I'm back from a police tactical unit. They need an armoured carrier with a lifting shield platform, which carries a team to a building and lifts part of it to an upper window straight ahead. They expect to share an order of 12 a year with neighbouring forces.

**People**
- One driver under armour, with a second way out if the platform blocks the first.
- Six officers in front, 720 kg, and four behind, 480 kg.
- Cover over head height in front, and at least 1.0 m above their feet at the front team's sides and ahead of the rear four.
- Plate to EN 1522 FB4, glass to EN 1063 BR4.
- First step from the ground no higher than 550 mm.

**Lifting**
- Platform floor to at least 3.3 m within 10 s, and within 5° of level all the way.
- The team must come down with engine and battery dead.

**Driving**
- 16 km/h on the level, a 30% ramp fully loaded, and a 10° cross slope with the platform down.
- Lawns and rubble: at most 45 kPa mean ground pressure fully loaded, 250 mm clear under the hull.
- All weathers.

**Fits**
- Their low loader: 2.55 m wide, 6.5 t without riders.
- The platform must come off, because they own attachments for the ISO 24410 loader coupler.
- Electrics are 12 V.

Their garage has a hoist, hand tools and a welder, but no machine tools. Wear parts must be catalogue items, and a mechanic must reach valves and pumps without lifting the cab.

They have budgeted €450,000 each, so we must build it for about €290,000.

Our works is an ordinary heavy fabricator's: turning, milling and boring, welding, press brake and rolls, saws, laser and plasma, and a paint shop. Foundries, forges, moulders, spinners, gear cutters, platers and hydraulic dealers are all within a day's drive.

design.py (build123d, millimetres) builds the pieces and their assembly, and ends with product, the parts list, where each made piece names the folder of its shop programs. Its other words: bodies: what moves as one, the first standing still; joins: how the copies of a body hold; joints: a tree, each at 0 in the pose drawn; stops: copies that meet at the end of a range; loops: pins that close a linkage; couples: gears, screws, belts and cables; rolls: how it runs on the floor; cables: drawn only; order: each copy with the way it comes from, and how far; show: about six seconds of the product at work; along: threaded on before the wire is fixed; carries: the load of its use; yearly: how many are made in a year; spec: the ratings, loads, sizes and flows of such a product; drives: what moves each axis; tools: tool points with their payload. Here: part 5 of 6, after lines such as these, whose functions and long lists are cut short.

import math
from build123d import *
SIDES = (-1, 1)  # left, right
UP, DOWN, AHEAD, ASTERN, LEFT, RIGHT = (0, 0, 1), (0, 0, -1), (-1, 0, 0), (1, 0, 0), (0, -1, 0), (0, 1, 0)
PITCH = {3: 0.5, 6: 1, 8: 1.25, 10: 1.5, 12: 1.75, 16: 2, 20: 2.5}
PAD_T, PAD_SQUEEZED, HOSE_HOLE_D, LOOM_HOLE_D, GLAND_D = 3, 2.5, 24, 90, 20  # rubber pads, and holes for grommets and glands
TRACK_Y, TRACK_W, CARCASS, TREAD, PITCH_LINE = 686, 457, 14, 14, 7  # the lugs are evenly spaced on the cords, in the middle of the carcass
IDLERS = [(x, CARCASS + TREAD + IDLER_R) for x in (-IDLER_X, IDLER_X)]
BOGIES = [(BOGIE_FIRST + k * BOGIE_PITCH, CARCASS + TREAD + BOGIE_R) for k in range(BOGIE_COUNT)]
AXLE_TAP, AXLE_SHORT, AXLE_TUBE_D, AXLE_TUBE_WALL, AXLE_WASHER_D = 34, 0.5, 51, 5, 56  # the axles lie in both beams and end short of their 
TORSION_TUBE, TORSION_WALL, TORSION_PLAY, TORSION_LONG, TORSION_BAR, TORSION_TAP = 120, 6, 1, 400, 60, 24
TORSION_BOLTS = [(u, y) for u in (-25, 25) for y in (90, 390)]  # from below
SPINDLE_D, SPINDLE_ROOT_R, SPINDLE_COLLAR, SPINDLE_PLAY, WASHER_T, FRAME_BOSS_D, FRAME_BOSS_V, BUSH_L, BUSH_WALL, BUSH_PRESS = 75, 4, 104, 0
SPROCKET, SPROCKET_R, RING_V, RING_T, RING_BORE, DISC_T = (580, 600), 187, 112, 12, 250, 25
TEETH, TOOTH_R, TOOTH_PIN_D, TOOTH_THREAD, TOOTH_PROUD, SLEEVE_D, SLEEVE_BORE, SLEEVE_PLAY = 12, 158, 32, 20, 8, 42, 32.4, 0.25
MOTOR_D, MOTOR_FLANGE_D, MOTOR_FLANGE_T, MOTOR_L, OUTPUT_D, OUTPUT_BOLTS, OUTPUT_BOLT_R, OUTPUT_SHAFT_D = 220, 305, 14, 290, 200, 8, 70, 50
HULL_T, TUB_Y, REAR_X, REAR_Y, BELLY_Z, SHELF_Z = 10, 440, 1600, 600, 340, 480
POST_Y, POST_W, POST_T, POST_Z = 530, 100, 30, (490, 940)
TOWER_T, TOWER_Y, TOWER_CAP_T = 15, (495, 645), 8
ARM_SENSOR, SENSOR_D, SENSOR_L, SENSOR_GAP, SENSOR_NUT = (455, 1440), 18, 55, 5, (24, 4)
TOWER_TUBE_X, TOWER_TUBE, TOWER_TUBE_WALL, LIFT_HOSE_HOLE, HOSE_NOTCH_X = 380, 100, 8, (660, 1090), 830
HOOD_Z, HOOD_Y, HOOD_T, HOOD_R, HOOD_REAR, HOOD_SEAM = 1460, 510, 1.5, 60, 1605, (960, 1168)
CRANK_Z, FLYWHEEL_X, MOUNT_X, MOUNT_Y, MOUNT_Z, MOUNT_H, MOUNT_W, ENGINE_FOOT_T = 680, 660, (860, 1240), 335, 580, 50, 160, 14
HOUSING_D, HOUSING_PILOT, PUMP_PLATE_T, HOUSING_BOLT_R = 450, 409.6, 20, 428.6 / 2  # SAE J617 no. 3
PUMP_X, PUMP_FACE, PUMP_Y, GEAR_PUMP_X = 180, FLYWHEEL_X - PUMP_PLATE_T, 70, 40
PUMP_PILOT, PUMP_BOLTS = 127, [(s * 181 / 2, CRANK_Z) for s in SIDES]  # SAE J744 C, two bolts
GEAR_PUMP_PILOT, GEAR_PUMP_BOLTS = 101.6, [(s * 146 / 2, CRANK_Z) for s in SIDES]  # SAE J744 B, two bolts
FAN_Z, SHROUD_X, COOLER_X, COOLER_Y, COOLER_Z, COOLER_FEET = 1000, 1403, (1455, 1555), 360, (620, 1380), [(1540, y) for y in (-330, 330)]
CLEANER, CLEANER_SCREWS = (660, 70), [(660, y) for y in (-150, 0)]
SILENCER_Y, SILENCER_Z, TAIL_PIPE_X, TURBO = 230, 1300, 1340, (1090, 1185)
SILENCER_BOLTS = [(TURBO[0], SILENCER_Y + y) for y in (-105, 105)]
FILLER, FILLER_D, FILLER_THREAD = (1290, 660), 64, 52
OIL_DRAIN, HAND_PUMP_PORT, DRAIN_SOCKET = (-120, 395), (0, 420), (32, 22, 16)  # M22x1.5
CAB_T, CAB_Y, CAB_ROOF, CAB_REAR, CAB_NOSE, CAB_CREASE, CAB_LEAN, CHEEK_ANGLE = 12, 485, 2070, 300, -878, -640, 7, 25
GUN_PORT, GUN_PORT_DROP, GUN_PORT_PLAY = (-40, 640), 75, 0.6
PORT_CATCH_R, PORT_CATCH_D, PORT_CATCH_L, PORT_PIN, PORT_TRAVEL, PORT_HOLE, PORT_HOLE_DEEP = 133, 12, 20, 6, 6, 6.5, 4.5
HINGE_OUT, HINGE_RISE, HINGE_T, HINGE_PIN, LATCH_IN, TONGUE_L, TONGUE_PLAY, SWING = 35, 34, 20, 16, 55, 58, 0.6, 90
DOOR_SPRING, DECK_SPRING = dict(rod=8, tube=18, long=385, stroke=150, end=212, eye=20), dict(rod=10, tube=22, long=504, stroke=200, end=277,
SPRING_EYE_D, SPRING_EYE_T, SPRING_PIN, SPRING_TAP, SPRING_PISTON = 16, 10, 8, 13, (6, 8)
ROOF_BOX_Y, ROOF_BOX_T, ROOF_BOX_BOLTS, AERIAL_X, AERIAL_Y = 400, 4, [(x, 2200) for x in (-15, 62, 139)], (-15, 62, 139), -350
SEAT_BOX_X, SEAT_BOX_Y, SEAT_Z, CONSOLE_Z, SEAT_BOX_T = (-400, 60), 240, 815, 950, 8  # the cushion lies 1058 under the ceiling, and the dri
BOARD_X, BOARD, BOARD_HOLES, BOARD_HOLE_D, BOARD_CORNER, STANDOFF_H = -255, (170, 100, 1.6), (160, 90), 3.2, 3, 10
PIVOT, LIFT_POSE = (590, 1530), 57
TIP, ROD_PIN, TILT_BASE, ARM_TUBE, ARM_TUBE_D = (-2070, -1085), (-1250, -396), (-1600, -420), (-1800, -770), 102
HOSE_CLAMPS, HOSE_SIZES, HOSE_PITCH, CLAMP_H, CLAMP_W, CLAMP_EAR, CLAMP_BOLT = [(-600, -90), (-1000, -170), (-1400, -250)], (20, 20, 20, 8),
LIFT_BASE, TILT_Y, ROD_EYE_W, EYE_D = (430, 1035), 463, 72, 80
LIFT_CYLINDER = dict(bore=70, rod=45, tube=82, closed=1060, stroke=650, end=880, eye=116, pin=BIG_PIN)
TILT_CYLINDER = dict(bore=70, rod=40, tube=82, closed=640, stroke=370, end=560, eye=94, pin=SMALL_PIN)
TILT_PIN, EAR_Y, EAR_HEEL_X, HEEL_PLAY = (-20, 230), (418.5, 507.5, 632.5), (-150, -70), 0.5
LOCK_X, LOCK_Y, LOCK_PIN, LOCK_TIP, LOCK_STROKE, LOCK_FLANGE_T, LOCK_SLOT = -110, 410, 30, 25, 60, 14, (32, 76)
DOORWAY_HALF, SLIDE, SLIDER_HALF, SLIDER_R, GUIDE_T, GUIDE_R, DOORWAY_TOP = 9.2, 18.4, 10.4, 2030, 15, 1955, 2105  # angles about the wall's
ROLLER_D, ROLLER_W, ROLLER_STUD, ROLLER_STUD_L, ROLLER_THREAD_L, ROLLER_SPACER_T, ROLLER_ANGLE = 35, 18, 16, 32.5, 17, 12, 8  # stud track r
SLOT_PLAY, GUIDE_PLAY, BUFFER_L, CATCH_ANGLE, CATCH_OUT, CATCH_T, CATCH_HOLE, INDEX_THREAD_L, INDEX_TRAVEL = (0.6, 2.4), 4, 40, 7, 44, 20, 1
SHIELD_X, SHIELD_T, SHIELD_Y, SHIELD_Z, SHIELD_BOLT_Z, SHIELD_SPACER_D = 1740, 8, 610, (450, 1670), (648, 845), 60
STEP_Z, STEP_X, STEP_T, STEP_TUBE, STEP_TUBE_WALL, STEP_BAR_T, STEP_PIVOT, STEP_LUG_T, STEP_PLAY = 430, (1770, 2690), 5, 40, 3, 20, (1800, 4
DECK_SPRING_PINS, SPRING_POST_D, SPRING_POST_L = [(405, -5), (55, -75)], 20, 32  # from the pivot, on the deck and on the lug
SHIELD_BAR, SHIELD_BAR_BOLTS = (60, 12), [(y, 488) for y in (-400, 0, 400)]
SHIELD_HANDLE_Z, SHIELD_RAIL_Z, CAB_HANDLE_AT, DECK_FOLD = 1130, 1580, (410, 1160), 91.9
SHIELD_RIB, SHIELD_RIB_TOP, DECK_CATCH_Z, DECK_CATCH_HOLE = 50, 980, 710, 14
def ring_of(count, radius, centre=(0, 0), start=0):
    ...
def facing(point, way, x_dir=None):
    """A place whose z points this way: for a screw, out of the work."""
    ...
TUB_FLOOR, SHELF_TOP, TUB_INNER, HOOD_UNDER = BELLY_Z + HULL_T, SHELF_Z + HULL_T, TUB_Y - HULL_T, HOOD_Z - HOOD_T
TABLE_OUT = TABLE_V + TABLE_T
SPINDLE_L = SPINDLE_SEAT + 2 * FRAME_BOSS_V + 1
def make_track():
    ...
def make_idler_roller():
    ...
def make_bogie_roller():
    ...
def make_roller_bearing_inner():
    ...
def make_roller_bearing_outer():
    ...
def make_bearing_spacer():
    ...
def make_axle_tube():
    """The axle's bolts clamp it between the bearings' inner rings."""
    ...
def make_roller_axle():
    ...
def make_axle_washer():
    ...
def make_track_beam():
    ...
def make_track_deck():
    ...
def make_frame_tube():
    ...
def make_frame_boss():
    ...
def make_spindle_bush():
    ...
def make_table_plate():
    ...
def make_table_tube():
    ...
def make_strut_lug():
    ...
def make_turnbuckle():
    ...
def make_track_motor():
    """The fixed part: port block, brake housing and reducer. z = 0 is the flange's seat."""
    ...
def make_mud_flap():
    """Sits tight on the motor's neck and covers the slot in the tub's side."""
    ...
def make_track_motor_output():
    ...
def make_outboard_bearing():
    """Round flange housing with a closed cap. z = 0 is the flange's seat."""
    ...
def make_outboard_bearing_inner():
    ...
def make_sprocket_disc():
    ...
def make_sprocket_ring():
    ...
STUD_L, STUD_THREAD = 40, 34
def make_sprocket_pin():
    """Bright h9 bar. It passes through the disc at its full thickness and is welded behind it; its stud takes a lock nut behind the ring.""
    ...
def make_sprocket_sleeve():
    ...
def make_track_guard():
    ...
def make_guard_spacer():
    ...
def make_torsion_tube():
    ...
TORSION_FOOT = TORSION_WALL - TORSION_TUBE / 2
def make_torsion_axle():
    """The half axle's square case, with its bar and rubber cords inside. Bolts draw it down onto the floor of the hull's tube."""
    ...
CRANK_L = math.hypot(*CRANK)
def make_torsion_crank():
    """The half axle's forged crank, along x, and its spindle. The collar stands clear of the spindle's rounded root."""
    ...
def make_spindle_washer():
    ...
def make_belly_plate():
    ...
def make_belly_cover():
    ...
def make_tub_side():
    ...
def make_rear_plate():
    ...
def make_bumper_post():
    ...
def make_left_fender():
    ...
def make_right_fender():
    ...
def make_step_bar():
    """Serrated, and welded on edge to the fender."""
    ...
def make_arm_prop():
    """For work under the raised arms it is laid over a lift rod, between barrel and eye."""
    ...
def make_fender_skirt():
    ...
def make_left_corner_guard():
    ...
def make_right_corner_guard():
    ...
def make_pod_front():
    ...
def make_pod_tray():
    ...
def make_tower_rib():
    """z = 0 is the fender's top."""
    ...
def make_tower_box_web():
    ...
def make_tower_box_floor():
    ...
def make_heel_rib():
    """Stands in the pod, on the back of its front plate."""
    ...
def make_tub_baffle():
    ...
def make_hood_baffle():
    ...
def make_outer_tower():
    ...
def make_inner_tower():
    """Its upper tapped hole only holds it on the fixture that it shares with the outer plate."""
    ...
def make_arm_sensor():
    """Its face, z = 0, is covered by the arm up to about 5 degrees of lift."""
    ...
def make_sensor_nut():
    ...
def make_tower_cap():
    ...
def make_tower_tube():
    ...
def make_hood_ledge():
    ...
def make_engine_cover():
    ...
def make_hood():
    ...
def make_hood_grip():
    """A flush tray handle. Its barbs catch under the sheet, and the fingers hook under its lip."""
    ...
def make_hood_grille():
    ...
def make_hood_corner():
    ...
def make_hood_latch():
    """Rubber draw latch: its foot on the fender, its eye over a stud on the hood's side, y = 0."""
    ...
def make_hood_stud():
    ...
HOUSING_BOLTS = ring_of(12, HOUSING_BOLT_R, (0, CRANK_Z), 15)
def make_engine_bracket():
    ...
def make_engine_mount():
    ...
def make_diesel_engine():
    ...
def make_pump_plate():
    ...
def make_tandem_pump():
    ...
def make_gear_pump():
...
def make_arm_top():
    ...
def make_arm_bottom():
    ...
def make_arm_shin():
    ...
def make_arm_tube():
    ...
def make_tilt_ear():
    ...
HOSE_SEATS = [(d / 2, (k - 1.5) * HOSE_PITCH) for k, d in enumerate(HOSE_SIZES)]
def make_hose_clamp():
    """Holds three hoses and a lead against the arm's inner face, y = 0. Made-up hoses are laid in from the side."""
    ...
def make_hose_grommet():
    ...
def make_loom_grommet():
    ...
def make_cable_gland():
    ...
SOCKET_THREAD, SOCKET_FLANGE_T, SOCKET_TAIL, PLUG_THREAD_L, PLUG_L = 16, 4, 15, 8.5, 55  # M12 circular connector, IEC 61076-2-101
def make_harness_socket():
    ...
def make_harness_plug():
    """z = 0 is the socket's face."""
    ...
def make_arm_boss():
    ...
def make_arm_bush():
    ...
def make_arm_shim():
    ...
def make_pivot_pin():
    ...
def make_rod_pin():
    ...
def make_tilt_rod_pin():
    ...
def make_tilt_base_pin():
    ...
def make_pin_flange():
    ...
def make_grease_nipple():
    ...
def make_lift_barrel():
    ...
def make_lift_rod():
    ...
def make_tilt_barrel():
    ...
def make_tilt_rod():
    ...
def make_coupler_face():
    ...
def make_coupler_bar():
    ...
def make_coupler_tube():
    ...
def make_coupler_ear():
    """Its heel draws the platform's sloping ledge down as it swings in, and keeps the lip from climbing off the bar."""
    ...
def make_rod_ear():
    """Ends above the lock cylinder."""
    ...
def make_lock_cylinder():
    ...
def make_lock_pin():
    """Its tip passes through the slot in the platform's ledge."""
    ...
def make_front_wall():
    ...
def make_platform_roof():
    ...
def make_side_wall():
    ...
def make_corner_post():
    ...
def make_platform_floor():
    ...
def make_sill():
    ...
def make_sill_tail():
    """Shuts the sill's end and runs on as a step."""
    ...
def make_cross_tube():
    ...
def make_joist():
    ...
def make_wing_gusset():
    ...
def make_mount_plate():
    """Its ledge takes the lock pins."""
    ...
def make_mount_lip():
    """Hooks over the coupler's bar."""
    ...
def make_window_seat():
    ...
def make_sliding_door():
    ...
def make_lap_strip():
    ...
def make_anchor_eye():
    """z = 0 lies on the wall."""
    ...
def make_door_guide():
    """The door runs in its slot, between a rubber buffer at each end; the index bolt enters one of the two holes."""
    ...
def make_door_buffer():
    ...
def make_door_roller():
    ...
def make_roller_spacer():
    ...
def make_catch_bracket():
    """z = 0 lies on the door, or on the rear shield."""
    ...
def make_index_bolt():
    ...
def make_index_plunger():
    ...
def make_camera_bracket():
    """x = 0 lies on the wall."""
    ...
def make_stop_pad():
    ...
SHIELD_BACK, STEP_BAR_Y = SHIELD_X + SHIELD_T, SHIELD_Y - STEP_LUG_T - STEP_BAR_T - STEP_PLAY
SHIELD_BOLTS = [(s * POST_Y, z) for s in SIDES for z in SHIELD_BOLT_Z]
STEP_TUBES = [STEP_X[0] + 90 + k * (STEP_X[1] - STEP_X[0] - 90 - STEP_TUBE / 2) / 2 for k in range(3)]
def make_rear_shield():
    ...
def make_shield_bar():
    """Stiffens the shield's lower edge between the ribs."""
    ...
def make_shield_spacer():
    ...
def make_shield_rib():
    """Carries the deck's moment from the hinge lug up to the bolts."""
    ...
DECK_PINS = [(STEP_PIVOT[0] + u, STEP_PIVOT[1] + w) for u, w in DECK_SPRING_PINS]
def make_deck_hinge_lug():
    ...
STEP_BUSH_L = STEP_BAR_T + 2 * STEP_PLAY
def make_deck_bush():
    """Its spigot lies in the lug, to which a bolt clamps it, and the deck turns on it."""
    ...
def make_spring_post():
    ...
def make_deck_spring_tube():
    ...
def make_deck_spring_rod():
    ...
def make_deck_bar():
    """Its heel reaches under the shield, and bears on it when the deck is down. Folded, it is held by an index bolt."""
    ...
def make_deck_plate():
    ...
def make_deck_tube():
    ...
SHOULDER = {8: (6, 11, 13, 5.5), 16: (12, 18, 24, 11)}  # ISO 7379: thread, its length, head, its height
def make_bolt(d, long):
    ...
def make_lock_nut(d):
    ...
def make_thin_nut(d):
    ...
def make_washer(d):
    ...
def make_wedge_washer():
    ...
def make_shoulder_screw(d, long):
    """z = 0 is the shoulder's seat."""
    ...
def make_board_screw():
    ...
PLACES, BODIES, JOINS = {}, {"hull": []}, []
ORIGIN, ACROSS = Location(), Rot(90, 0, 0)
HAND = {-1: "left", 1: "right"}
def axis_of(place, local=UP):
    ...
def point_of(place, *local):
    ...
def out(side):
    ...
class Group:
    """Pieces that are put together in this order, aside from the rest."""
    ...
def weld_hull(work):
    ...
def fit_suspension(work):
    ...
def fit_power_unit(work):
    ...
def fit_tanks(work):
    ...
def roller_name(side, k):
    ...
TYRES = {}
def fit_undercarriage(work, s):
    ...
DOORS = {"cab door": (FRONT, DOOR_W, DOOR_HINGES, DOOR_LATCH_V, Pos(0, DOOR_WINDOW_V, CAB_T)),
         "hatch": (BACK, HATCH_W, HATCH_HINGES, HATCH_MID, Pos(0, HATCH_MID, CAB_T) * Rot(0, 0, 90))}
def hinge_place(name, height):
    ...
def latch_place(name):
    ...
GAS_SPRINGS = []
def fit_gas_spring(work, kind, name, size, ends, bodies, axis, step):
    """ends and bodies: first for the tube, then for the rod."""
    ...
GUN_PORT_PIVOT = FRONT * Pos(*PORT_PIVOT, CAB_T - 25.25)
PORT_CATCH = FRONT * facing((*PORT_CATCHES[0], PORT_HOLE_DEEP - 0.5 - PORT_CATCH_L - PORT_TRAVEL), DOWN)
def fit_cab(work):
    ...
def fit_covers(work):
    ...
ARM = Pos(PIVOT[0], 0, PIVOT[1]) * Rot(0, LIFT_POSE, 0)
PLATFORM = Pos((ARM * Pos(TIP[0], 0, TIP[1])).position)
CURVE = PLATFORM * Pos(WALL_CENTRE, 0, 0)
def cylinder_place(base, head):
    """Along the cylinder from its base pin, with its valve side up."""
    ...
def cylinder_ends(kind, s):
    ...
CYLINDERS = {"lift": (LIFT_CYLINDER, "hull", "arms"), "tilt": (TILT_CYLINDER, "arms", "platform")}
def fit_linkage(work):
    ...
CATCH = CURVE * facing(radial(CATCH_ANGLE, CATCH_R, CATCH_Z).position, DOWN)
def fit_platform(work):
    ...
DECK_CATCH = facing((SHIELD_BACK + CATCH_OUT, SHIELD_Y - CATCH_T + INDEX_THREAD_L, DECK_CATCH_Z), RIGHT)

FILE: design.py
def fit_rear_deck(work):
    rear = Group("rear shield")
    shield = rear.put("Rear shield", ORIGIN)
    rear.put("Shield spacer", [facing((REAR_X + POST_T, *at), ASTERN) for at in SHIELD_BOLTS], AHEAD, weld=shield)
    lugs = rear.put("Deck hinge lug", [Pos(0, s * (SHIELD_Y - STEP_LUG_T / 2), 0) for s in SIDES], ASTERN, weld=shield)
    rear.put("Shield rib", [Pos(0, s * (SHIELD_Y - STEP_LUG_T / 2), 0) for s in SIDES], AHEAD, weld=shield)
    rear.put("Catch bracket", facing((SHIELD_BACK, SHIELD_Y - CATCH_T / 2, DECK_CATCH_Z), ASTERN, UP), weld=shield)
    rear.put("Grab rail", facing((SHIELD_BACK, 0, SHIELD_RAIL_Z), ASTERN, UP), weld=shield)
    for s in SIDES:
        rear.put("Grab handle", facing((SHIELD_X + SHIELD_T / 2, s * SHIELD_Y, SHIELD_HANDLE_Z), out(s), ASTERN), weld=shield)
    posts = {s: [facing((x, s * (SHIELD_Y - STEP_LUG_T - SPRING_POST_L), z), out(-s)) for x, z in DECK_PINS] for s in SIDES}
    for s, lug in zip(SIDES, lugs):
        rear.put("Spring post", posts[s][1], travel=40, weld=[lug])
    rear.put("Shield bar", ORIGIN, AHEAD)
    rear.bolts(12, 20, [facing((SHIELD_BACK, *at), ASTERN) for at in SHIELD_BAR_BOLTS])
    work.take(rear, ASTERN, 300)
    work.bolts(20, 140, [facing((SHIELD_BACK, *at), ASTERN) for at in SHIELD_BOLTS])
    deck = Group("rear deck", "rear deck")
    plate = deck.put("Deck plate", ORIGIN)
    tubes = deck.put("Deck tube", [Pos(x, 0, STEP_Z - STEP_T - STEP_TUBE / 2) * ACROSS for x in STEP_TUBES], DOWN, 100, weld=plate)
    for s in SIDES:
        bar = deck.put("Deck bar", Pos(0, s * (STEP_BAR_Y + STEP_BAR_T / 2), 0), out(s), weld=plate + tubes)
        deck.put("Spring post", posts[s][0], travel=40, weld=bar)
    work.take(deck, ASTERN, 300)
    for s in SIDES:
        inward = facing((STEP_PIVOT[0], s * (SHIELD_Y - STEP_LUG_T), STEP_PIVOT[1]), out(-s))
        outward = facing((STEP_PIVOT[0], s * SHIELD_Y, STEP_PIVOT[1]), out(s))
        work.put("Deck bush", inward, step={"path": [axis_of(inward, (0, 0, 44)), (0, 0, 100)]})
        work.put("Axle washer", outward, travel=20)
        work.put("Axle washer", inward * Pos(0, 0, STEP_BUSH_L), travel=20)
        work.bolts(16, 80, outward * Pos(0, 0, WASHER_T), dry=True)
        work.put("Lock nut M16", inward * Pos(0, 0, STEP_BUSH_L + WASHER_T), travel=25)
        ends = [(post * Pos(0, 0, SPRING_EYE_T / 2)).position for post in posts[s]]
        fit_gas_spring(work, "Deck spring", f"{HAND[s]} deck spring", DECK_SPRING, ends, ("rear deck", "hull"), RIGHT, {"from": DOWN, "travel": 120})
        for post, body in zip(posts[s], ("rear deck", "hull")):
            work.put("Shoulder screw 8x10, thread lock", post, travel=30, on=body)
    work.put("Thin nut M20x1.5", facing((DECK_CATCH.position.X, SHIELD_Y, DECK_CATCH_Z), RIGHT), travel=30)
    work.put("Index bolt", DECK_CATCH, travel=60)
    work.put("Index plunger", DECK_CATCH, on="deck catch", together=True)


MACHINE = Group("machine")
weld_hull(MACHINE)
fit_suspension(MACHINE)
fit_power_unit(MACHINE)
fit_tanks(MACHINE)
for side in SIDES:
    fit_undercarriage(MACHINE, side)
fit_cab(MACHINE)
fit_linkage(MACHINE)
fit_covers(MACHINE)
fit_platform(MACHINE)
fit_rear_deck(MACHINE)


def copies(name, piece):
    return [place * piece for place in PLACES[name]]


if __name__ == "__main__":
    assembly = Compound(children=[
        *copies("Belly plate", make_belly_plate()),  # Belly plate
        *copies("Tub side", make_tub_side()),  # Tub side
        *copies("Rear plate", make_rear_plate()),  # Rear plate
        *copies("Bumper post", make_bumper_post()),  # Bumper post
        *copies("Torsion tube", make_torsion_tube()),  # Torsion tube
        *copies("Battery stop", make_battery_stop()),  # Battery stop
        *copies("Engine bracket", make_engine_bracket()),  # Engine bracket
        *copies("Pod front", make_pod_front()),  # Pod front
        *copies("Tower rib", make_tower_rib()),  # Tower rib
        *copies("Heel rib", make_heel_rib()),  # Heel rib
        *copies("Tower box web", make_tower_box_web()),  # Tower box web
        *copies("Tower box floor", make_tower_box_floor()),  # Tower box floor
        *copies("Tub baffle", make_tub_baffle()),  # Tub baffle
        *copies("Step bar", make_step_bar()),  # Step bar
        *copies("Arm prop", make_arm_prop()),  # Arm prop
        *copies("Belly cover", make_belly_cover()),  # Belly cover
        *copies("Left fender", make_left_fender()),  # Left fender
        *copies("Cab pad", make_cab_pad()),  # Cab pad
        *copies("Fender skirt", make_fender_skirt()),  # Fender skirt
        *copies("Left corner guard", make_left_corner_guard()),  # Left corner guard
        *copies("Inner tower", make_inner_tower()),  # Inner tower
        *copies("Tower cap", make_tower_cap()),  # Tower cap
        *copies("Outer tower", make_outer_tower()),  # Outer tower
        *copies("Right fender", make_right_fender()),  # Right fender
        *copies("Right corner guard", make_right_corner_guard()),  # Right corner guard
        *copies("Tower tube", make_tower_tube()),  # Tower tube
        *copies("Hood ledge", make_hood_ledge()),  # Hood ledge
        *copies("Arm sensor", make_arm_sensor()),  # Arm sensor
        *copies("Sensor nut", make_sensor_nut()),  # Sensor nut
        *copies("Loom grommet", make_loom_grommet()),  # Loom grommet
        *copies("Torsion axle", make_torsion_axle()),  # Torsion axle
        *copies("Torsion crank", make_torsion_crank()),  # Torsion crank
        *copies("Engine mount", make_engine_mount()),  # Engine mount
        *copies("Diesel engine", make_diesel_engine()),  # Diesel engine
        *copies("Pump plate", make_pump_plate()),  # Pump plate
        *copies("Tandem pump", make_tandem_pump()),  # Tandem pump
        *copies("Gear pump", make_gear_pump()),  # Gear pump
        *copies("Silencer", make_silencer()),  # Silencer
        *copies("Wedge washer", make_wedge_washer()),  # Wedge washer
        *copies("Cooler", make_cooler()),  # Cooler
        *copies("Oil tank top", make_oil_tank_top()),  # Oil tank top
        *copies("Oil tank trough", make_oil_tank_trough()),  # Oil tank trough
        *copies("Oil tank side", make_oil_tank_side()),  # Oil tank side
        *copies("Oil socket", make_oil_socket()),  # Oil socket
        *copies("Drain socket", make_drain_socket()),  # Drain socket
        *copies("Drain plug", make_drain_plug()),  # Drain plug
        *copies("Filter flange", make_filter_flange()),  # Filter flange
        *copies("Return filter", make_return_filter()),  # Return filter
        *copies("Valve bank", make_valve_bank()),  # Valve bank
        *copies("Battery", make_battery()),  # Battery
        *copies("Battery strap", make_battery_strap()),  # Battery strap
        *copies("Rubber pad", make_rubber_pad()),  # Rubber pad
        *copies("Left fuel tank back", make_left_fuel_tank_back()),  # Left fuel tank back
        *copies("Fuel tank wall", make_fuel_tank_wall()),  # Fuel tank wall
        *copies("Fuel tank front", make_fuel_tank_front()),  # Fuel tank front
        *copies("Filler neck", make_filler_neck()),  # Filler neck
        *copies("Fuel socket", make_fuel_socket()),  # Fuel socket
        *copies("Pod tray", make_pod_tray()),  # Pod tray
        *copies("Filler cap", make_filler_cap()),  # Filler cap
        *copies("Right fuel tank back", make_right_fuel_tank_back()),  # Right fuel tank back
        *copies("Frame tube", make_frame_tube()),  # Frame tube
        *copies("Strut lug", make_strut_lug()),  # Strut lug
        *copies("Track deck", make_track_deck()),  # Track deck
        *copies("Track beam", make_track_beam()),  # Track beam
        *copies("Frame boss", make_frame_boss()),  # Frame boss
        *copies("Spindle bush", make_spindle_bush()),  # Spindle bush
        *copies("Idler roller", make_idler_roller()),  # Idler roller
        *copies("Roller bearing outer", make_roller_bearing_outer()),  # Roller bearing outer
        *copies("Roller bearing inner", make_roller_bearing_inner()),  # Roller bearing inner
        *copies("Roller axle", make_roller_axle()),  # Roller axle
        *copies("Axle tube", make_axle_tube()),  # Axle tube
        *copies("Axle washer", make_axle_washer()),  # Axle washer
        *copies("Bearing spacer", make_bearing_spacer()),  # Bearing spacer
        *copies("Bogie roller", make_bogie_roller()),  # Bogie roller
        *copies("Table plate", make_table_plate()),  # Table plate
        *copies("Table tube", make_table_tube()),  # Table tube
        *copies("Sprocket disc", make_sprocket_disc()),  # Sprocket disc
        *copies("Sprocket pin", make_sprocket_pin()),  # Sprocket pin
        *copies("Sprocket sleeve", make_sprocket_sleeve()),  # Sprocket sleeve
        *copies("Sprocket ring", make_sprocket_ring()),  # Sprocket ring
        *copies("Track motor", make_track_motor()),  # Track motor
        *copies("Track motor output", make_track_motor_output()),  # Track motor output
        *copies("Mud flap", make_mud_flap()),  # Mud flap
        *copies("Outboard bearing", make_outboard_bearing()),  # Outboard bearing
        *copies("Outboard bearing inner", make_outboard_bearing_inner()),  # Outboard bearing inner
        *copies("Turnbuckle", make_turnbuckle()),  # Turnbuckle
        *copies("Track", make_track()),  # Track
        *copies("Spindle washer", make_spindle_washer()),  # Spindle washer
        *copies("Guard spacer", make_guard_spacer()),  # Guard spacer
        *copies("Track guard", make_track_guard()),  # Track guard
        *copies("Cab floor", make_cab_floor()),  # Cab floor
        *copies("Seat box", make_seat_box()),  # Seat box
        *copies("Left console shelf", make_left_console_shelf()),  # Left console shelf
        *copies("Right console shelf", make_right_console_shelf()),  # Right console shelf
        *copies("Air baffle", make_air_baffle()),  # Air baffle
        *copies("Spring bracket", make_spring_bracket()),  # Spring bracket
        *copies("Spring lug", make_spring_lug()),  # Spring lug
        *copies("Door spring tube", make_door_spring_tube()),  # Door spring tube
        *copies("Door spring rod", make_door_spring_rod()),  # Door spring rod
        *copies("Cab side", make_cab_side()),  # Cab side
        *copies("Side window surround", make_side_window_surround()),  # Side window surround
        *copies("Cab cheek", make_cab_cheek()),  # Cab cheek
        *copies("Cab front", make_cab_front()),  # Cab front
        *copies("Cab roof", make_cab_roof()),  # Cab roof
        *copies("Cab handle", make_cab_handle()),  # Cab handle
        *copies("Hinge lug", make_hinge_lug()),  # Hinge lug
        *copies("Lamp pedestal", make_lamp_pedestal()),  # Lamp pedestal
        *copies("Pedestal lid", make_pedestal_lid()),  # Pedestal lid
        *copies("Cable gland", make_cable_gland()),  # Cable gland
        *copies("Hose grommet", make_hose_grommet()),  # Hose grommet
        *copies("Battery cover", make_battery_cover()),  # Battery cover
        *copies("Filter cover", make_filter_cover()),  # Filter cover
        *copies("Battery isolator", make_battery_isolator()),  # Battery isolator
        *copies("Pedal valve", make_pedal_valve()),  # Pedal valve
        *copies("Hand pump", make_hand_pump()),  # Hand pump
        *copies("Safety relay", make_safety_relay()),  # Safety relay
        *copies("Level switch", make_level_switch()),  # Level switch
        *copies("Side window glass", make_side_window_glass()),  # Side window glass
        *copies("Side window gasket", make_side_window_gasket()),  # Side window gasket
        *copies("Side window clamp", make_side_window_clamp()),  # Side window clamp
        *copies("Board standoff", make_board_standoff()),  # Board standoff
        *copies("Interlock board", make_interlock_board()),  # Interlock board
        *copies("Board screw, nylon patch", make_board_screw()),  # Board screw, nylon patch
        *copies("Console", make_console()),  # Console
        *copies("Joystick", make_joystick()),  # Joystick
        *copies("Engine panel", make_engine_panel()),  # Engine panel
        *copies("Screen", make_screen()),  # Screen
        *copies("Stop station", make_stop_station()),  # Stop station
        *copies("Stop button", make_stop_button()),  # Stop button
        *copies("Seat", make_seat()),  # Seat
        *copies("Lap bar", make_lap_bar()),  # Lap bar
        *copies("Work lamp", make_work_lamp()),  # Work lamp
        *copies("Camera", make_camera()),  # Camera
        *copies("Air conditioner", make_air_conditioner()),  # Air conditioner
        *copies("Roof box", make_roof_box()),  # Roof box
        *copies("Roof box end", make_roof_box_end()),  # Roof box end
        *copies("Aerial", make_aerial()),  # Aerial
        *copies("Door seal", make_door_seal()),  # Door seal
        *copies("Cab door", make_cab_door()),  # Cab door
        *copies("Hinge strap", make_hinge_strap()),  # Hinge strap
        *copies("Window surround", make_window_surround()),  # Window surround
        *copies("Window glass", make_window_glass()),  # Window glass
        *copies("Window gasket", make_window_gasket()),  # Window gasket
        *copies("Window clamp", make_window_clamp()),  # Window clamp
        *copies("Latch body", make_latch_body()),  # Latch body
        *copies("Latch handle", make_latch_handle()),  # Latch handle
        *copies("Latch tongue", make_latch_tongue()),  # Latch tongue
        *copies("Gun port cover", make_gun_port_cover()),  # Gun port cover
        *copies("Port bolt", make_port_bolt()),  # Port bolt
        *copies("Port plunger", make_port_plunger()),  # Port plunger
        *copies("Hatch seal", make_hatch_seal()),  # Hatch seal
        *copies("Hatch", make_hatch()),  # Hatch
        *copies("Lift barrel", make_lift_barrel()),  # Lift barrel
        *copies("Lift rod", make_lift_rod()),  # Lift rod
        *copies("Pivot pin", make_pivot_pin()),  # Pivot pin
        *copies("Pin flange", make_pin_flange()),  # Pin flange
        *copies("Grease nipple", make_grease_nipple()),  # Grease nipple
        *copies("Arm tube", make_arm_tube()),  # Arm tube
        *copies("Tilt ear", make_tilt_ear()),  # Tilt ear
        *copies("Inner arm side", make_inner_arm_side()),  # Inner arm side
        *copies("Outer arm side", make_outer_arm_side()),  # Outer arm side
        *copies("Pin doubler", make_pin_doubler()),  # Pin doubler
        *copies("Arm top", make_arm_top()),  # Arm top
        *copies("Arm bottom", make_arm_bottom()),  # Arm bottom
        *copies("Arm shin", make_arm_shin()),  # Arm shin
        *copies("Knee plate", make_knee_plate()),  # Knee plate
        *copies("Hose clamp", make_hose_clamp()),  # Hose clamp
        *copies("Arm boss", make_arm_boss()),  # Arm boss
        *copies("Arm bush", make_arm_bush()),  # Arm bush
        *copies("Arm shim", make_arm_shim()),  # Arm shim
        *copies("Rod pin", make_rod_pin()),  # Rod pin
        *copies("Tilt rod pin", make_tilt_rod_pin()),  # Tilt rod pin
        *copies("Coupler face", make_coupler_face()),  # Coupler face
        *copies("Coupler bar", make_coupler_bar()),  # Coupler bar
        *copies("Coupler tube", make_coupler_tube()),  # Coupler tube
        *copies("Coupler ear", make_coupler_ear()),  # Coupler ear
        *copies("Rod ear", make_rod_ear()),  # Rod ear
        *copies("Lock cylinder", make_lock_cylinder()),  # Lock cylinder
        *copies("Lock pin", make_lock_pin()),  # Lock pin
        *copies("Tilt barrel", make_tilt_barrel()),  # Tilt barrel
        *copies("Tilt rod", make_tilt_rod()),  # Tilt rod
        *copies("Tilt base pin", make_tilt_base_pin()),  # Tilt base pin
        *copies("Engine cover", make_engine_cover()),  # Engine cover
        *copies("Air cleaner", make_air_cleaner()),  # Air cleaner
        *copies("Hood", make_hood()),  # Hood
        *copies("Hood grille", make_hood_grille()),  # Hood grille
        *copies("Hood corner", make_hood_corner()),  # Hood corner
        *copies("Hood stud", make_hood_stud()),  # Hood stud
        *copies("Hood baffle", make_hood_baffle()),  # Hood baffle
        *copies("Hood grip", make_hood_grip()),  # Hood grip
        *copies("Hood latch", make_hood_latch()),  # Hood latch
        *copies("Platform floor", make_platform_floor()),  # Platform floor
        *copies("Cross tube", make_cross_tube()),  # Cross tube
        *copies("Joist", make_joist()),  # Joist
        *copies("Mount plate", make_mount_plate()),  # Mount plate
        *copies("Mount lip", make_mount_lip()),  # Mount lip
        *copies("Sill", make_sill()),  # Sill
        *copies("Sill tail", make_sill_tail()),  # Sill tail
        *copies("Wing gusset", make_wing_gusset()),  # Wing gusset
        *copies("Side wall", make_side_wall()),  # Side wall
        *copies("Grab handle", make_grab_handle()),  # Grab handle
        *copies("Corner post", make_corner_post()),  # Corner post
        *copies("Stop pad", make_stop_pad()),  # Stop pad
        *copies("Door guide", make_door_guide()),  # Door guide
        *copies("Sliding door", make_sliding_door()),  # Sliding door
        *copies("Lap strip", make_lap_strip()),  # Lap strip
        *copies("Anchor eye", make_anchor_eye()),  # Anchor eye
        *copies("Window seat", make_window_seat()),  # Window seat
        *copies("Catch bracket", make_catch_bracket()),  # Catch bracket
        *copies("Front wall", make_front_wall()),  # Front wall
        *copies("Platform roof", make_platform_roof()),  # Platform roof
        *copies("Camera bracket", make_camera_bracket()),  # Camera bracket
        *copies("Harness socket", make_harness_socket()),  # Harness socket
        *copies("Door buffer", make_door_buffer()),  # Door buffer
        *copies("Door roller", make_door_roller()),  # Door roller
        *copies("Roller spacer", make_roller_spacer()),  # Roller spacer
        *copies("Index bolt", make_index_bolt()),  # Index bolt
        *copies("Index plunger", make_index_plunger()),  # Index plunger
        *copies("Harness plug", make_harness_plug()),  # Harness plug
        *copies("Rear shield", make_rear_shield()),  # Rear shield
        *copies("Shield bar", make_shield_bar()),  # Shield bar
        *copies("Spring post", make_spring_post()),  # Spring post
        *copies("Deck spring tube", make_deck_spring_tube()),  # Deck spring tube
        *copies("Deck spring rod", make_deck_spring_rod()),  # Deck spring rod
        *copies("Shield spacer", make_shield_spacer()),  # Shield spacer
        *copies("Deck hinge lug", make_deck_hinge_lug()),  # Deck hinge lug
        *copies("Shield rib", make_shield_rib()),  # Shield rib
        *copies("Grab rail", make_grab_rail()),  # Grab rail
        *copies("Deck plate", make_deck_plate()),  # Deck plate
        *copies("Deck tube", make_deck_tube()),  # Deck tube
        *copies("Deck bar", make_deck_bar()),  # Deck bar
        *copies("Deck bush", make_deck_bush()),  # Deck bush
        *copies("Bolt M6x12, nylon patch", make_bolt(6, 12)),  # Bolt M6x12, nylon patch
        *copies("Bolt M6x16, nylon patch", make_bolt(6, 16)),  # Bolt M6x16, nylon patch
        *copies("Bolt M8x12, thread lock", make_bolt(8, 12)),  # Bolt M8x12, thread lock
        *copies("Bolt M8x16, thread lock", make_bolt(8, 16)),  # Bolt M8x16, thread lock
        *copies("Bolt M8x20, thread lock", make_bolt(8, 20)),  # Bolt M8x20, thread lock
        *copies("Bolt M10x16, thread lock", make_bolt(10, 16)),  # Bolt M10x16, thread lock
        *copies("Bolt M10x20, thread lock", make_bolt(10, 20)),  # Bolt M10x20, thread lock
        *copies("Bolt M10x25", make_bolt(10, 25)),  # Bolt M10x25
        *copies("Bolt M10x25, thread lock", make_bolt(10, 25)),  # Bolt M10x25, thread lock
        *copies("Bolt M10x35, thread lock", make_bolt(10, 35)),  # Bolt M10x35, thread lock
        *copies("Bolt M12x12, thread lock", make_bolt(12, 12)),  # Bolt M12x12, thread lock
        *copies("Bolt M12x20, thread lock", make_bolt(12, 20)),  # Bolt M12x20, thread lock
        *copies("Bolt M12x25, thread lock", make_bolt(12, 25)),  # Bolt M12x25, thread lock
        *copies("Bolt M12x35, thread lock", make_bolt(12, 35)),  # Bolt M12x35, thread lock
        *copies("Bolt M16x30, thread lock", make_bolt(16, 30)),  # Bolt M16x30, thread lock
        *copies("Bolt M16x35, thread lock", make_bolt(16, 35)),  # Bolt M16x35, thread lock
        *copies("Bolt M16x45", make_bolt(16, 45)),  # Bolt M16x45
        *copies("Bolt M16x45, thread lock", make_bolt(16, 45)),  # Bolt M16x45, thread lock
        *copies("Bolt M16x70, thread lock", make_bolt(16, 70)),  # Bolt M16x70, thread lock
        *copies("Bolt M16x80", make_bolt(16, 80)),  # Bolt M16x80
        *copies("Bolt M20x60", make_bolt(20, 60)),  # Bolt M20x60
        *copies("Bolt M20x80", make_bolt(20, 80)),  # Bolt M20x80
        *copies("Bolt M20x140, thread lock", make_bolt(20, 140)),  # Bolt M20x140, thread lock
        *copies("Lock nut M6", make_lock_nut(6)),  # Lock nut M6
        *copies("Lock nut M12", make_lock_nut(12)),  # Lock nut M12
        *copies("Lock nut M16", make_lock_nut(16)),  # Lock nut M16
        *copies("Lock nut M20", make_lock_nut(20)),  # Lock nut M20
        *copies("Shoulder screw 8x10, thread lock", make_shoulder_screw(8, 10)),  # Shoulder screw 8x10, thread lock
        *copies("Thin nut M12x1.5", make_thin_nut(12)),  # Thin nut M12x1.5
        *copies("Shoulder screw 16x25", make_shoulder_screw(16, 25)),  # Shoulder screw 16x25
        *copies("Shoulder screw 16x25, thread lock", make_shoulder_screw(16, 25)),  # Shoulder screw 16x25, thread lock
        *copies("Thin nut M16x1.5, thread lock", make_thin_nut(16)),  # Thin nut M16x1.5, thread lock
        *copies("Thin nut M20x1.5", make_thin_nut(20)),  # Thin nut M20x1.5
        *copies("Washer M12", make_washer(12)),  # Washer M12
    ])


# Materials, finishes and bought parts

STRUCTURAL, MILD, BAR, ALLOY, LIGHT_ALLOY = "structural steel S355", "mild steel S235", "steel C45", "alloy steel 42CrMo4", "aluminium 5052-H32"
ARMOUR = "wear steel 450 HB"
RUBBER = "rubber NBR"
BLACK, GREY, IRON = "#2a2a2d paint", "#c2c5cf paint", "dark grey paint"


def made(material, finish, *names):
    return {name: {"folder": name.lower().replace(" ", "_"), "material": material, "finish": finish} for name in names}


def bought(title, material, finish, grams, threads=()):
    """grams: a piece's name and its mass; the pieces of one unit share its title."""
    return {name: {"bought": title, "material": material, "finish": finish, "grams": mass, **({"threads": list(threads)} if threads and k == 0 else {})} for k, (name, mass) in enumerate(grams.items())}


def thread(d, mouths, way, depth, male=False, pitch=None):
    return [{"male": male, "d": d, "pitch": pitch or PITCH[d], "from": list(mouth), "to": list(Vector(mouth) + Vector(way) * depth)} for mouth in mouths]


def stud(d, depth, z=0, pitch=None):
    return thread(d, [(0, 0, z)], DOWN, depth, True, pitch)

PIECES = {
    **made(STRUCTURAL, BLACK, "Belly plate", "Tub side", "Rear plate", "Bumper post", "Torsion tube", "Engine bracket", "Battery stop", "Pod front", "Pod tray", "Tower rib", "Left fender", "Right fender", "Fender skirt",
           "Heel rib", "Tower box web", "Tower box floor", "Tub baffle", "Step bar", "Arm prop", "Belly cover", "Spring lug", "Spring bracket", "Spring post", "Shield bar", "Anchor eye", "Mount lip", "Rod ear", "Pin doubler",
           "Track deck", "Frame tube", "Strut lug", "Track beam", "Frame boss", "Table plate", "Table tube", "Sprocket disc", "Sprocket ring", "Guard spacer", "Filter flange",
           "Cab floor", "Battery cover", "Filter cover", "Cab pad", "Hinge lug", "Hinge strap", "Window surround", "Window clamp", "Window seat", "Side window surround", "Side window clamp", "Lamp pedestal", "Pedestal lid", "Roof box", "Roof box end",
           "Arm tube", "Tilt ear", "Inner arm side", "Outer arm side", "Arm top", "Arm bottom", "Arm shin", "Knee plate", "Arm boss", "Pin flange", "Coupler face", "Coupler bar", "Coupler tube", "Coupler ear",
           "Cross tube", "Joist", "Mount plate", "Sill", "Sill tail", "Wing gusset", "Corner post", "Stop pad", "Door guide", "Catch bracket", "Camera bracket",
           "Shield spacer", "Shield rib", "Deck hinge lug", "Deck tube", "Deck bar"),
    **made(STRUCTURAL, GREY, "Inner tower", "Outer tower", "Tower cap", "Tower tube", "Hood ledge", "Engine cover", "Hood", "Hood grille", "Hood baffle"),
    **made(ARMOUR, BLACK, "Left corner guard", "Right corner guard", "Track guard", "Cab front", "Cab roof", "Air baffle", "Cab door", "Hatch", "Gun port cover",
           "Front wall", "Side wall", "Platform roof", "Platform floor", "Sliding door", "Lap strip", "Rear shield", "Deck plate"),
    **made(ARMOUR, GREY, "Cab side", "Cab cheek"),
    **made(MILD, BLACK, "Oil tank top", "Oil tank trough", "Oil tank side", "Battery strap", "Seat box", "Left console shelf", "Right console shelf", "Console", "Cab handle", "Grab handle", "Grab rail"),
    **made(STRUCTURAL, "zinc steel", "Spindle washer", "Axle washer", "Axle tube", "Bearing spacer", "Roller spacer"),
    **made(BAR, "zinc steel", "Roller axle", "Deck bush"),
    **made(ALLOY, "blackened steel", "Sprocket sleeve"),
    **made(ALLOY, BLACK, "Sprocket pin", "Pivot pin", "Rod pin", "Tilt rod pin", "Tilt base pin"),
    **made(RUBBER, "black rubber", "Mud flap"),
    **made(LIGHT_ALLOY, "aluminium", "Fuel tank wall", "Fuel tank front", "Left fuel tank back", "Right fuel tank back", "Hose clamp"),
    **made("FR4", "green plastic", "Interlock board"),
    **bought("rubber track 457 x 101.6 x 51, two rows of drive lugs", "rubber", "black rubber", {"Track": 105000}),
    **bought("idler roller 350, three rubber-tyred wheels on a steel hub", "steel", BLACK, {"Idler roller": 27000}),
    **bought("bogie roller 250, three rubber-tyred wheels on a steel hub", "steel", BLACK, {"Bogie roller": 15000}),
    **bought("sealed spherical roller bearing BS2-2208, 40 x 80 x 28", "steel", "steel", {"Roller bearing outer": 290, "Roller bearing inner": 280}),
    **bought("pilot-shifted two-speed hydraulic track motor 55 / 26 cc with shift-down under load, planetary reducer 18:1 and spring-applied brake, 380 bar", "cast iron", BLACK, {"Track motor output": 16000, "Track motor": 62000},
             thread(16, [(*at, TABLE_OUT + RING_V) for at in ring_of(OUTPUT_BOLTS, OUTPUT_BOLT_R)], DOWN, 28)),
    **bought("round flange bearing unit, 50 bore, closed cap", "cast iron", BLACK, {"Outboard bearing": 13500, "Outboard bearing inner": 560}),
    **bought("jaw and jaw turnbuckle M30 with lock nut, 65 kN", "steel", "zinc steel", {"Turnbuckle": 3900}),
    **bought("rubber torsion half axle 35 kN, square case 107, forged crank with 75 spindle, and its own bump and rebound stops", "steel", BLACK, {"Torsion axle": 21000, "Torsion crank": 23000},
             thread(16, [(u, y, TORSION_FOOT) for u, y in TORSION_BOLTS], UP, TORSION_TAP)),
    **bought("wrapped composite bush 75 x 80 x 40", "steel", "bronze", {"Spindle bush": 182}),
    **bought("wrapped composite bush 50 x 55 x 40", "steel", "bronze", {"Arm bush": 124}),
    **bought("shim rings DIN 988 50 x 62, a pack of 3 mm", "spring steel", "steel", {"Arm shim": 25}),
    **bought("four-cylinder turbo diesel engine 74 kW at 2300 rpm, SAE 3 housing, with 12 V 3 kW starter and 125 A alternator", "cast iron", IRON, {"Diesel engine": 340000},
             thread(10, [(FLYWHEEL_X, *at) for at in HOUSING_BOLTS], ASTERN, 22) + thread(10, [(*at, TURBO[1]) for at in SILENCER_BOLTS], DOWN, 22)),
    **bought("pump mounting plate SAE 3 to SAE C, with its flexible flywheel coupling", "cast iron", IRON, {"Pump plate": 25000}, thread(16, [(PUMP_FACE, *at) for at in PUMP_BOLTS], ASTERN, PUMP_PLATE_T + 5)),
    **bought("rubber buffer mount 75 x 50 M12, stud 37 mm and tapped hole", "rubber NR", "black rubber", {"Engine mount": 464}, stud(12, 37) + thread(12, [(0, 0, MOUNT_H)], DOWN, 12)),
    **bought("tandem variable piston pump 2 x 56 cc, 380 bar, SAE C, with charge pump and ramped pilot controls", "cast iron", IRON, {"Tandem pump": 72000}, thread(12, [(PUMP_X, *at) for at in GEAR_PUMP_BOLTS], ASTERN, 26)),
    **bought("gear pump 38 cc, 210 bar, SAE B", "cast iron", IRON, {"Gear pump": 12000}),
    **bought("water and oil cooler with fan shroud, 75 kW", "aluminium", "black paint", {"Cooler": 48000}, thread(10, [(*at, SHELF_TOP) for at in COOLER_FEET], UP, 14)),
    **bought("dry air cleaner 200, with mounting bands", "PP", "black plastic", {"Air cleaner": 4200}, thread(8, [(*at, HOOD_UNDER) for at in CLEANER_SCREWS], DOWN, 18)),
    **bought("exhaust silencer 165 x 370", "steel", "blackened steel", {"Silencer": 9000}),
    **bought("self-adhesive rubber pad 80 x 80 x 3", "rubber NBR", "black rubber", {"Rubber pad": 24}),
    **bought("weld-in filler neck M52x2, low", "aluminium 6061-T6", "aluminium", {"Filler neck": 38}, thread(FILLER_THREAD, [(0, 0, 0)], UP, FILLER_H, pitch=2)),
    **bought("flush vented fuel cap M52x2, with its O-ring", "aluminium", BLACK, {"Filler cap": 80}, stud(FILLER_THREAD, FILLER_H, pitch=2)),
    **bought("weld-in socket G 3/8", "aluminium 6061-T6", "aluminium", {"Fuel socket": 12}),
    **bought("weld-in socket G 1 1/2", "mild steel S235", BLACK, {"Oil socket": 215}),
    **bought("weld-in socket M22x1.5", "mild steel S235", BLACK, {"Drain socket": 53}, thread(DRAIN_SOCKET[1], [(0, 0, 0)], DOWN, DRAIN_SOCKET[2], pitch=1.5)),
    **bought("screw plug DIN 908 M22x1.5, with its seal", "steel", "zinc steel", {"Drain plug": 55}, stud(DRAIN_SOCKET[1], 14, pitch=1.5)),
    **bought("wedge-locking washer pair M10", "stainless steel 316", "steel", {"Wedge washer": 2}),
    **bought("tank-top return filter with filler, dipstick and breather, 120 l/min", "aluminium", "aluminium", {"Return filter": 1900}),
    **bought("three-spool pilot-operated valve bank, 90 l/min, 210 bar, flow-regulated to 50 l/min of lift and 27 of tilt, with levelling both ways, creep valve and five 12 V 8 W solenoids with diodes",
             "cast iron", IRON, {"Valve bank": 40000}),
    **bought("hydraulic hand pump 25 cc, 210 bar, with selector for lift and tilt", "steel", "red paint", {"Hand pump": 5200}),
    **bought("starter battery 12 V 100 Ah, group 31", "PP", "black plastic", {"Battery": 26000}),
    **bought("battery isolator switch 12 V 500 A, 2500 A for starting, with negative bar and fuses of 150, 60 and 30 A", "PA6", "red plastic", {"Battery isolator": 780}),
    **bought("weld-in ball corner, radius 60, 1.5 mm", "mild steel S235", GREY, {"Hood corner": 65}),
    **bought("snap-in flush tray handle 190 x 45", "PA6", "grey plastic", {"Hood grip": 95}),
    **bought("rubber draw latch with T-handle, 135", "rubber EPDM", "black rubber", {"Hood latch": 110}),
    **bought("weld-on keeper stud for a draw latch, 8 x 10, foot 24", "mild steel S235", GREY, {"Hood stud": 11.5}),
    **bought("self-adhesive sponge strip 6 x 8, 3.4 m", "EPDM foam", "black rubber", {"Door seal": 50}),
    **bought("self-adhesive sponge strip 6 x 8, 2.4 m", "EPDM foam", "black rubber", {"Hatch seal": 36}),
    **bought("bullet-resistant glass laminate 330 x 520 x 44", "glass", "clear", {"Window glass": 16600}),
    **bought("bullet-resistant glass laminate 630 x 160 x 44", "glass", "clear", {"Side window glass": 9700}),
    **bought("glazing channel for 44 mm, 1.7 m", "rubber EPDM", "black rubber", {"Window gasket": 560}),
    **bought("glazing channel for 44 mm, 1.6 m", "rubber EPDM", "black rubber", {"Side window gasket": 520}),
    **bought("quarter-turn vehicle door latch with detents and key lock, M20x1.5", "steel", "blackened steel", {"Latch body": 160, "Latch handle": 640}, stud(20, CAB_T, pitch=1.5)),
    **bought("latch tongue with inside lever and dead lock, 8 mm square", "steel", "zinc steel", {"Latch tongue": 450}),
    **bought("damped gas spring with eyes 8 / 18, stroke 150, length 385, 600 N", "steel", "black paint", {"Door spring tube": 133, "Door spring rod": 95}),
    **bought("damped gas spring with eyes 10 / 22, stroke 200, length 504, 1000 N", "steel", "black paint", {"Deck spring tube": 209, "Deck spring rod": 175}),
    **bought("index plunger M12x1.5, pin 6, travel 6", "steel", "blackened steel", {"Port bolt": 16, "Port plunger": 16}, stud(PORT_CATCH_D, PORT_CATCH_L - 1, -1, 1.5)),
    **bought("suspension seat with belt and seat switch", "foam", "black plastic", {"Seat": 28000}),
    **bought("lap bar with switch", "steel", "black plastic", {"Lap bar": 3800}),
    **bought("hydraulic pilot joystick, two axes, 30 bar", "steel", "black plastic", {"Joystick": 2600}),
    **bought("hydraulic pilot pedal, two ways, 30 bar", "steel", "black plastic", {"Pedal valve": 2400}),
    **bought("engine panel 12 V 30 A: key switch, hand throttle, park and lamp switches, reset button and warning lamps", "PA6", "black plastic", {"Engine panel": 380}),
    **bought("camera monitor 7 inch with radio link, 12 V 8 W, on an arm", "ABS", "black plastic", {"Screen": 1300}),
    **bought("emergency stop station, two NC contacts, 12 V 6 A", "PC", "yellow plastic", {"Stop station": 220}),
    **bought("emergency stop station, two NC contacts, 12 V 6 A", "PC", "red plastic", {"Stop button": 25}),
    **bought("LED work lamp 12 V 24 W", "aluminium", "black paint", {"Work lamp": 1500}),
    **bought("two-channel safety relay 12 V 3 W, force-guided contacts 6 A, with reset, in a sealed case", "PA6", "yellow plastic", {"Safety relay": 320}),
    **bought("two-axis level switch 12 V, closed within 5 degrees, IP67", "aluminium", "black paint", {"Level switch": 260}),
    **bought("inductive sensor M18x1, 8 mm range, PNP, 12 V, IP67", "brass", "nickel", {"Arm sensor": 60}, stud(SENSOR_D, SENSOR_L - 10, pitch=1)),
    **bought("sensor lock nut M18x1", "brass", "nickel", {"Sensor nut": 8}, thread(SENSOR_D, [(0, 0, 0)], UP, SENSOR_NUT[1], pitch=1)),
    **bought("infrared camera 12 V 6 W in a housing", "aluminium", "black paint", {"Camera": 1200}),
    **bought("roof air conditioner 1.5 kW, 12 V 600 W", "steel", "black plastic", {"Air conditioner": 24000},
             [t for s in SIDES for t in thread(8, [(x, s * (ROOF_BOX_Y - ROOF_BOX_T), z) for x, z in ROOF_BOX_BOLTS], out(-s), 18)]),
    **bought("stub aerial 120, M6", "steel", "black plastic", {"Aerial": 35}, stud(6, AERIAL_STUD)),
    **bought("brass board pillar M3 x 10, male and female", "brass", "brass", {"Board standoff": 2.2}, stud(3, 6) + thread(3, [(0, 0, STANDOFF_H)], DOWN, 6)),
    **bought("hydraulic cylinder 70 / 45 x 650, 210 bar, with end cushions and holding valve", "steel", BLACK, {"Lift barrel": 15000}),
    **bought("hydraulic cylinder 70 / 45 x 650, 210 bar, with end cushions and holding valve", "steel", "chrome", {"Lift rod": 14500}),
    **bought("hydraulic cylinder 70 / 40 x 370, 210 bar, with end cushions and holding valve", "steel", BLACK, {"Tilt barrel": 11500}),
    **bought("hydraulic cylinder 70 / 40 x 370, 210 bar, with end cushions and holding valve", "steel", "chrome", {"Tilt rod": 8200}),
    **bought("hydraulic lock cylinder 40 / 30 x 60, 210 bar, with check valve and stepped rod end", "steel", BLACK, {"Lock cylinder": 5900}),
    **bought("hydraulic lock cylinder 40 / 30 x 60, 210 bar, with check valve and stepped rod end", "steel", "chrome", {"Lock pin": 850}),
    **bought("push-in grommet 20, for a 24 hole", "rubber EPDM", "black rubber", {"Hose grommet": 3}),
    **bought("push-in grommet 80, for a 90 hole", "rubber EPDM", "black rubber", {"Loom grommet": 27}),
    **bought("cable gland M20 x 1.5, cable 7 to 13 mm, nylon, IP68", "PA6", "black plastic", {"Cable gland": 13}, stud(GLAND_D, 8, pitch=1.5)),
    **bought("sealed M12 panel socket, 8 poles, 2 A, M16x1.5 body", "brass", "nickel", {"Harness socket": 21},
             stud(SOCKET_THREAD, SOCKET_TAIL, pitch=1.5) + thread(12, [(0, 0, SOCKET_FLANGE_T)], DOWN, 9, pitch=1)),
    **bought("sealed M12 cable plug, 8 poles, 2 A, straight", "PA6", "black plastic", {"Harness plug": 23}, stud(12, PLUG_THREAD_L, pitch=1)),
    **bought("straight cone grease nipple M6", "steel", "zinc steel", {"Grease nipple": 3.1}, stud(6, 5.5)),
    **bought("stud track roller KR35, 35 x 18, M16x1.5, sealed", "steel", "steel", {"Door roller": 170}, stud(ROLLER_STUD, ROLLER_THREAD_L, ROLLER_THREAD_L - ROLLER_STUD_L, 1.5)),
    **bought("rubber block 40 x 11 x 15, 70 Shore A", "rubber EPDM", "black rubber", {"Door buffer": 8}),
    **bought("index plunger M20x1.5, pin 12, travel 12, with rest position", "steel", "blackened steel", {"Index bolt": 66, "Index plunger": 66}, stud(20, INDEX_THREAD_L - 1, -1, 1.5)),
    **bought("shoulder screw ISO 7379 16 x 25, M12", "steel", "blackened steel", {"Shoulder screw 16x25": 92}, stud(12, SHOULDER[16][1])),
    **bought("shoulder screw ISO 7379 16 x 25, M12, precoated", "steel", "blackened steel", {"Shoulder screw 16x25, thread lock": 92}, stud(12, SHOULDER[16][1])),
    **bought("shoulder screw ISO 7379 8 x 10, M6, precoated", "steel", "blackened steel", {"Shoulder screw 8x10, thread lock": 11}, stud(6, SHOULDER[8][1])),
    **{name: {"bought": name.split(",")[0].replace(kind, standard), "finish": "blackened steel"}
       for kind, standard in (("Bolt", "ISO4017"), ("Lock nut", "ISO7040"), ("Thin nut", "ISO4035"), ("Washer", "ISO7089")) for name in PLACES if name.startswith(kind)},
    "Board screw, nylon patch": {"bought": "ISO4762 M3x6"},
}
PIECES["Torsion crank"]["threads"] = thread(16, [(CRANK_L, 0, SPINDLE_L)], DOWN, AXLE_TAP)
PIECES["Sprocket pin"]["threads"] = stud(TOOTH_THREAD, STUD_THREAD, STUD_THREAD - STUD_L - RING_V)
PIECES["Catch bracket"]["threads"] = thread(20, [(0, -CATCH_T / 2, CATCH_OUT)], RIGHT, CATCH_T, pitch=1.5)
PIECES["Gun port cover"]["threads"] = thread(PORT_CATCH_D, [(0, GUN_PORT_DROP - PORT_CATCH_R, 0)], UP, CAB_T, pitch=1.5)
PIECES["Inner tower"]["threads"] = thread(SENSOR_D, [(ARM_SENSOR[0], -TOWER_T / 2, ARM_SENSOR[1])], RIGHT, TOWER_T, pitch=1)



JOINTS, STOPS, LOOPS, COUPLES, DRIVES = [], [], [], [], []


def joint(name, kind, on, at, axis, span=None, stops=(), **words):
    JOINTS.append({"name": name, "type": kind, "on": on, "moves": words.pop("moves", name), "at": list(at), "axis": list(axis), **({"range": list(span)} if span else {}), **words})
    STOPS.extend({"joint": name, "at": end, "between": list(pair)} for end, pair in zip(span or (), stops))


def drive(name, fixed, moving, rated, peak, speed):
    # The track motors have spring brakes; a cylinder's brake is its holding or check valve
    DRIVES.append({"joint": name, "by": [fixed, moving], "rated": rated, "peak": peak, "speed": speed, "brake": True})


def stroke_range(axis, base, head, size):
    """The angles from the given one at which a cylinder between these pins is at the ends of its stroke."""
    a, b = (Vector(at) - Vector(axis) for at in (base, head))
    low, high = (math.degrees(math.acos((a.dot(a) + b.dot(b) - long**2) / (2 * a.length * b.length))) - a.get_angle(b) for long in (size["closed"], size["closed"] + size["stroke"]))
    return math.ceil(10 * low) / 10, math.floor(10 * high) / 10


LIFT_RANGE = stroke_range(PIVOT, LIFT_BASE, Vector(PIVOT) + Vector(ROD_PIN), LIFT_CYLINDER)
TILT_RANGE = stroke_range(TIP, TILT_BASE, Vector(TIP) + Vector(TILT_PIN), TILT_CYLINDER)
joint("lift", "hinge", "hull", ARM.position, RIGHT, [round(end - LIFT_POSE, 1) for end in LIFT_RANGE], moves="arms")
joint("tilt", "hinge", "arms", PLATFORM.position, RIGHT, [round(LIFT_POSE - end, 1) for end in TILT_RANGE[::-1]], moves="platform")
# Each pair of cylinders works at 210 bar, and its relief valve opens at 250. The speeds are those of the regulated flows, 50 and 27 l/min, on the mean lever.
drive("lift", "Lift barrel-1", "Lift rod-1", 65000, 77000, 14)  # 162 kN on 402 mm; 81 kN m at full reach, where the level load asks 58, and 47 at the top, where it asks 39
drive("tilt", "Tilt barrel-1", "Tilt rod-1", 21000, 25000, 25)  # 109 kN of pull on 200 mm; 18 kN m or more while it levels the load, which asks 9, and 12 at the end of its range
for k, s in enumerate(SIDES, 1):
    sprocket = f"{HAND[s]} sprocket"
    joint(sprocket, "hinge", "hull", (SPROCKET[0], s * TRACK_Y, SPROCKET[1]), LEFT)
    drive(sprocket, f"Track motor-{k}", f"Track motor output-{k}", 3500, 5000, 1500)
    for n, (x, z) in enumerate(IDLERS + BOGIES):
        joint(roller_name(s, n), "hinge", "hull", (x, s * TRACK_Y, z), LEFT)
        COUPLES.append({"follows": roller_name(s, n), "drive": sprocket, "between": [*TYRES[roller_name(s, n)], f"Sprocket disc-{k}"], "belt": f"Track-{k}"})
    for kind, (size, base_on, head_on) in CYLINDERS.items():
        name, ends = f"{HAND[s]} {kind}", cylinder_ends(kind, s)
        place, long = cylinder_place(*ends)
        pair, shut = (f"{kind.title()} rod-{k}", f"{kind.title()} barrel-{k}"), round(size["closed"] - long, 2)
        joint(f"{name} barrel", "hinge", base_on, ends[0], RIGHT)
        joint(f"{name} rod", "slide", f"{name} barrel", ends[1], axis_of(place, ASTERN), (shut, shut + size["stroke"]), (pair, pair))
        LOOPS.append({"between": [f"{name} rod", head_on], "at": ends[1], "axis": RIGHT})
    pair = (f"Lock pin-{k}", f"Lock cylinder-{k}")
    joint(f"{HAND[s]} lock", "slide", "platform", point_of(PLATFORM, LOCK_X, s * LOCK_Y, 0), UP, (0, LOCK_STROKE), (pair, pair))
    drive(f"{HAND[s]} lock", *pair[::-1], 11000, 13000, 60)
    pair = (f"Stop button-{k}", f"Stop station-{k}")
    joint(f"stop button {k}", "slide", ("hull", "platform")[k - 1], PLACES["Stop button"][k - 1].position, axis_of(PLACES["Stop button"][k - 1], DOWN), (0, 7), (pair, pair), holds_by=list(pair))
for k, (name, wall) in enumerate(zip(DOORS, ("Cab front-1", "Cab roof-1")), 1):
    hinge, latch = hinge_place(name, DOORS[name][2][0]), latch_place(name)
    joint(f"{name} latch", "hinge", name, latch.position, axis_of(latch, DOWN), holds_by=[f"Latch handle-{k}", f"Latch body-{k}"])
    joint(name, "hinge", "hull", hinge.position, axis_of(hinge, LEFT), (0, SWING), ((f"{name.capitalize()}-1", wall), (f"Hinge strap-{2 * k}", wall)), after={f"{name} latch": 90},
          holds_by=[f"Door spring rod-{k}", f"Door spring tube-{k}"])
joint("gun port", "hinge", "cab door", GUN_PORT_PIVOT.position, axis_of(GUN_PORT_PIVOT), after={"port catch": PORT_TRAVEL}, holds_by=["Port plunger-1", "Cab door-1"])
pair = ("Port plunger-1", "Port bolt-1")
joint("port catch", "slide", "gun port", PORT_CATCH.position, axis_of(PORT_CATCH), (0, PORT_TRAVEL), (pair, pair), holds_by=list(pair))
for k, (name, base, place) in enumerate((("door catch", "sliding door", CATCH), ("deck catch", "hull", DECK_CATCH)), 1):
    pair = (f"Index plunger-{k}", f"Index bolt-{k}")
    joint(name, "slide", base, place.position, axis_of(place), (0, INDEX_TRAVEL), (pair, pair), holds_by=list(pair))
joint("sliding door", "hinge", "platform", CURVE.position, UP, (0, SLIDE), [("Sliding door-1", f"Door buffer-{k}") for k in (1, 2)], after={"door catch": INDEX_TRAVEL}, holds_by="hand")
joint("rear deck", "hinge", "hull", (STEP_PIVOT[0], 0, STEP_PIVOT[1]), LEFT, (0, DECK_FOLD), 2 * [("Deck bar-1", "Rear shield-1")], after={"deck catch": INDEX_TRAVEL}, holds_by="hand")
# The deck's springs give 205 N m of its 280 when it is down, and hold it up when it is folded. The door's and the hatch's give 76 N m open, where the leaning door asks 40.
for name, size, ends, (base_on, head_on), axis, pair in GAS_SPRINGS:
    long = (ends[1] - ends[0]).length
    joint(f"{name} tube", "hinge", base_on, ends[0], axis)
    joint(f"{name} rod", "slide", f"{name} tube", ends[1], (ends[1] - ends[0]).normalized(), [round(end - long, 2) for end in (size["long"] - size["stroke"], size["long"])], (pair, pair))
    LOOPS.append({"between": [f"{name} rod", head_on], "at": list(ends[1]), "axis": list(axis)})


# Hoses and cables

CABLES = []


def on(body, frame, *local):
    return (body, point_of(frame, *local))


def lay(d, *corners, finish="black rubber"):
    """A hose or cable through corners, rounded wide. A corner is a point on the hull, a body and a point, or these and a direction to pass in."""
    corners = [corner if isinstance(corner[0], str) else ("hull", corner) for corner in corners]
    points, through = [Vector(*corner[1]) for corner in corners], []
    for k, ((body, _, *heading), here) in enumerate(zip(corners, points)):
        back, ahead = here - points[max(k - 1, 0)], points[min(k + 1, len(points) - 1)] - here
        if heading or not back.length or not ahead.length:
            spots = [(here, Vector(*heading[0]) if heading else back + ahead)]
        else:
            cut = min(5 * d * math.tan(math.radians(back.get_angle(ahead) / 2)) + d, 0.48 * back.length * (1 + (k == 1)), 0.48 * ahead.length * (1 + (k == len(points) - 2)))
            spots = [(here - back.normalized() * cut, back), (here + ahead.normalized() * cut, ahead)]
        through += [[body, [round(v, 1) for v in at], [round(v, 3) for v in way.normalized()]] for at, way in spots]
    CABLES.append({"d": d, "finish": finish, "through": through})


def onto_valve(s, port):
    """The end of a hose, on top of a lift cylinder's holding valve."""
    place, _ = cylinder_place(*cylinder_ends("lift", s))
    return (*on(f"{HAND[s]} lift barrel", place, 195, 14 * port, LIFT_CYLINDER["tube"] / 2 + 42), axis_of(place, DOWN))


def along_barrel(s, port):
    """The end of a hose, along a tilt cylinder to its holding valve."""
    place, _ = cylinder_place(*cylinder_ends("tilt", s))
    return [(*on(f"{HAND[s]} tilt barrel", place, x, 14 * port, TILT_CYLINDER["tube"] / 2 + 24), axis_of(place, ASTERN)) for x in (0, 150)]


def up_the_arm(s, k):
    """From the tub's side up through the engine cover, in a loop over the pivot, and along the arm in seat k of each clamp.
    As the arms go down, the loop draws some 100 mm through the cover's notch from the bend in the tub."""
    (away, off), x = HOSE_SEATS[k], HOSE_NOTCH_X + (k - 1.5) * 30
    clamps = [ARM * Pos(u, s * (ARM_INNER - away), v) * Rot(0, -math.degrees(CLAMP_SLOPE), 0) for u, v in HOSE_CLAMPS]
    return [(x, s * 345, 760 - off), (x, s * 345, 1060), (x, s * 478, 1300), ("hull", (x, s * 478, HOOD_Z + 30), UP), ("hull", (x - 70 - off / 2, s * 484, 1745 + off), (-0.9, 0.05 * s, 0.45)),
            *((*on("arms", clamp, 0, 0, off), axis_of(clamp, AHEAD)) for clamp in clamps)]


def from_valve(x, y, s, z):
    """From a port on top of the valve bank to the side of the tub."""
    return [(x, y, VALVE_TOP), (x, y, z - 90), (330, -345, z)] if s < 0 else [(x, y, VALVE_TOP), (x, y, z - 110), (0, 60, z + 10), (330, 160, z + 60), (560, 345, z + 40)]


VALVE_TOP, BOARD_TOP = TUB_FLOOR + 150, CONSOLE_Z + STANDOFF_H + 6
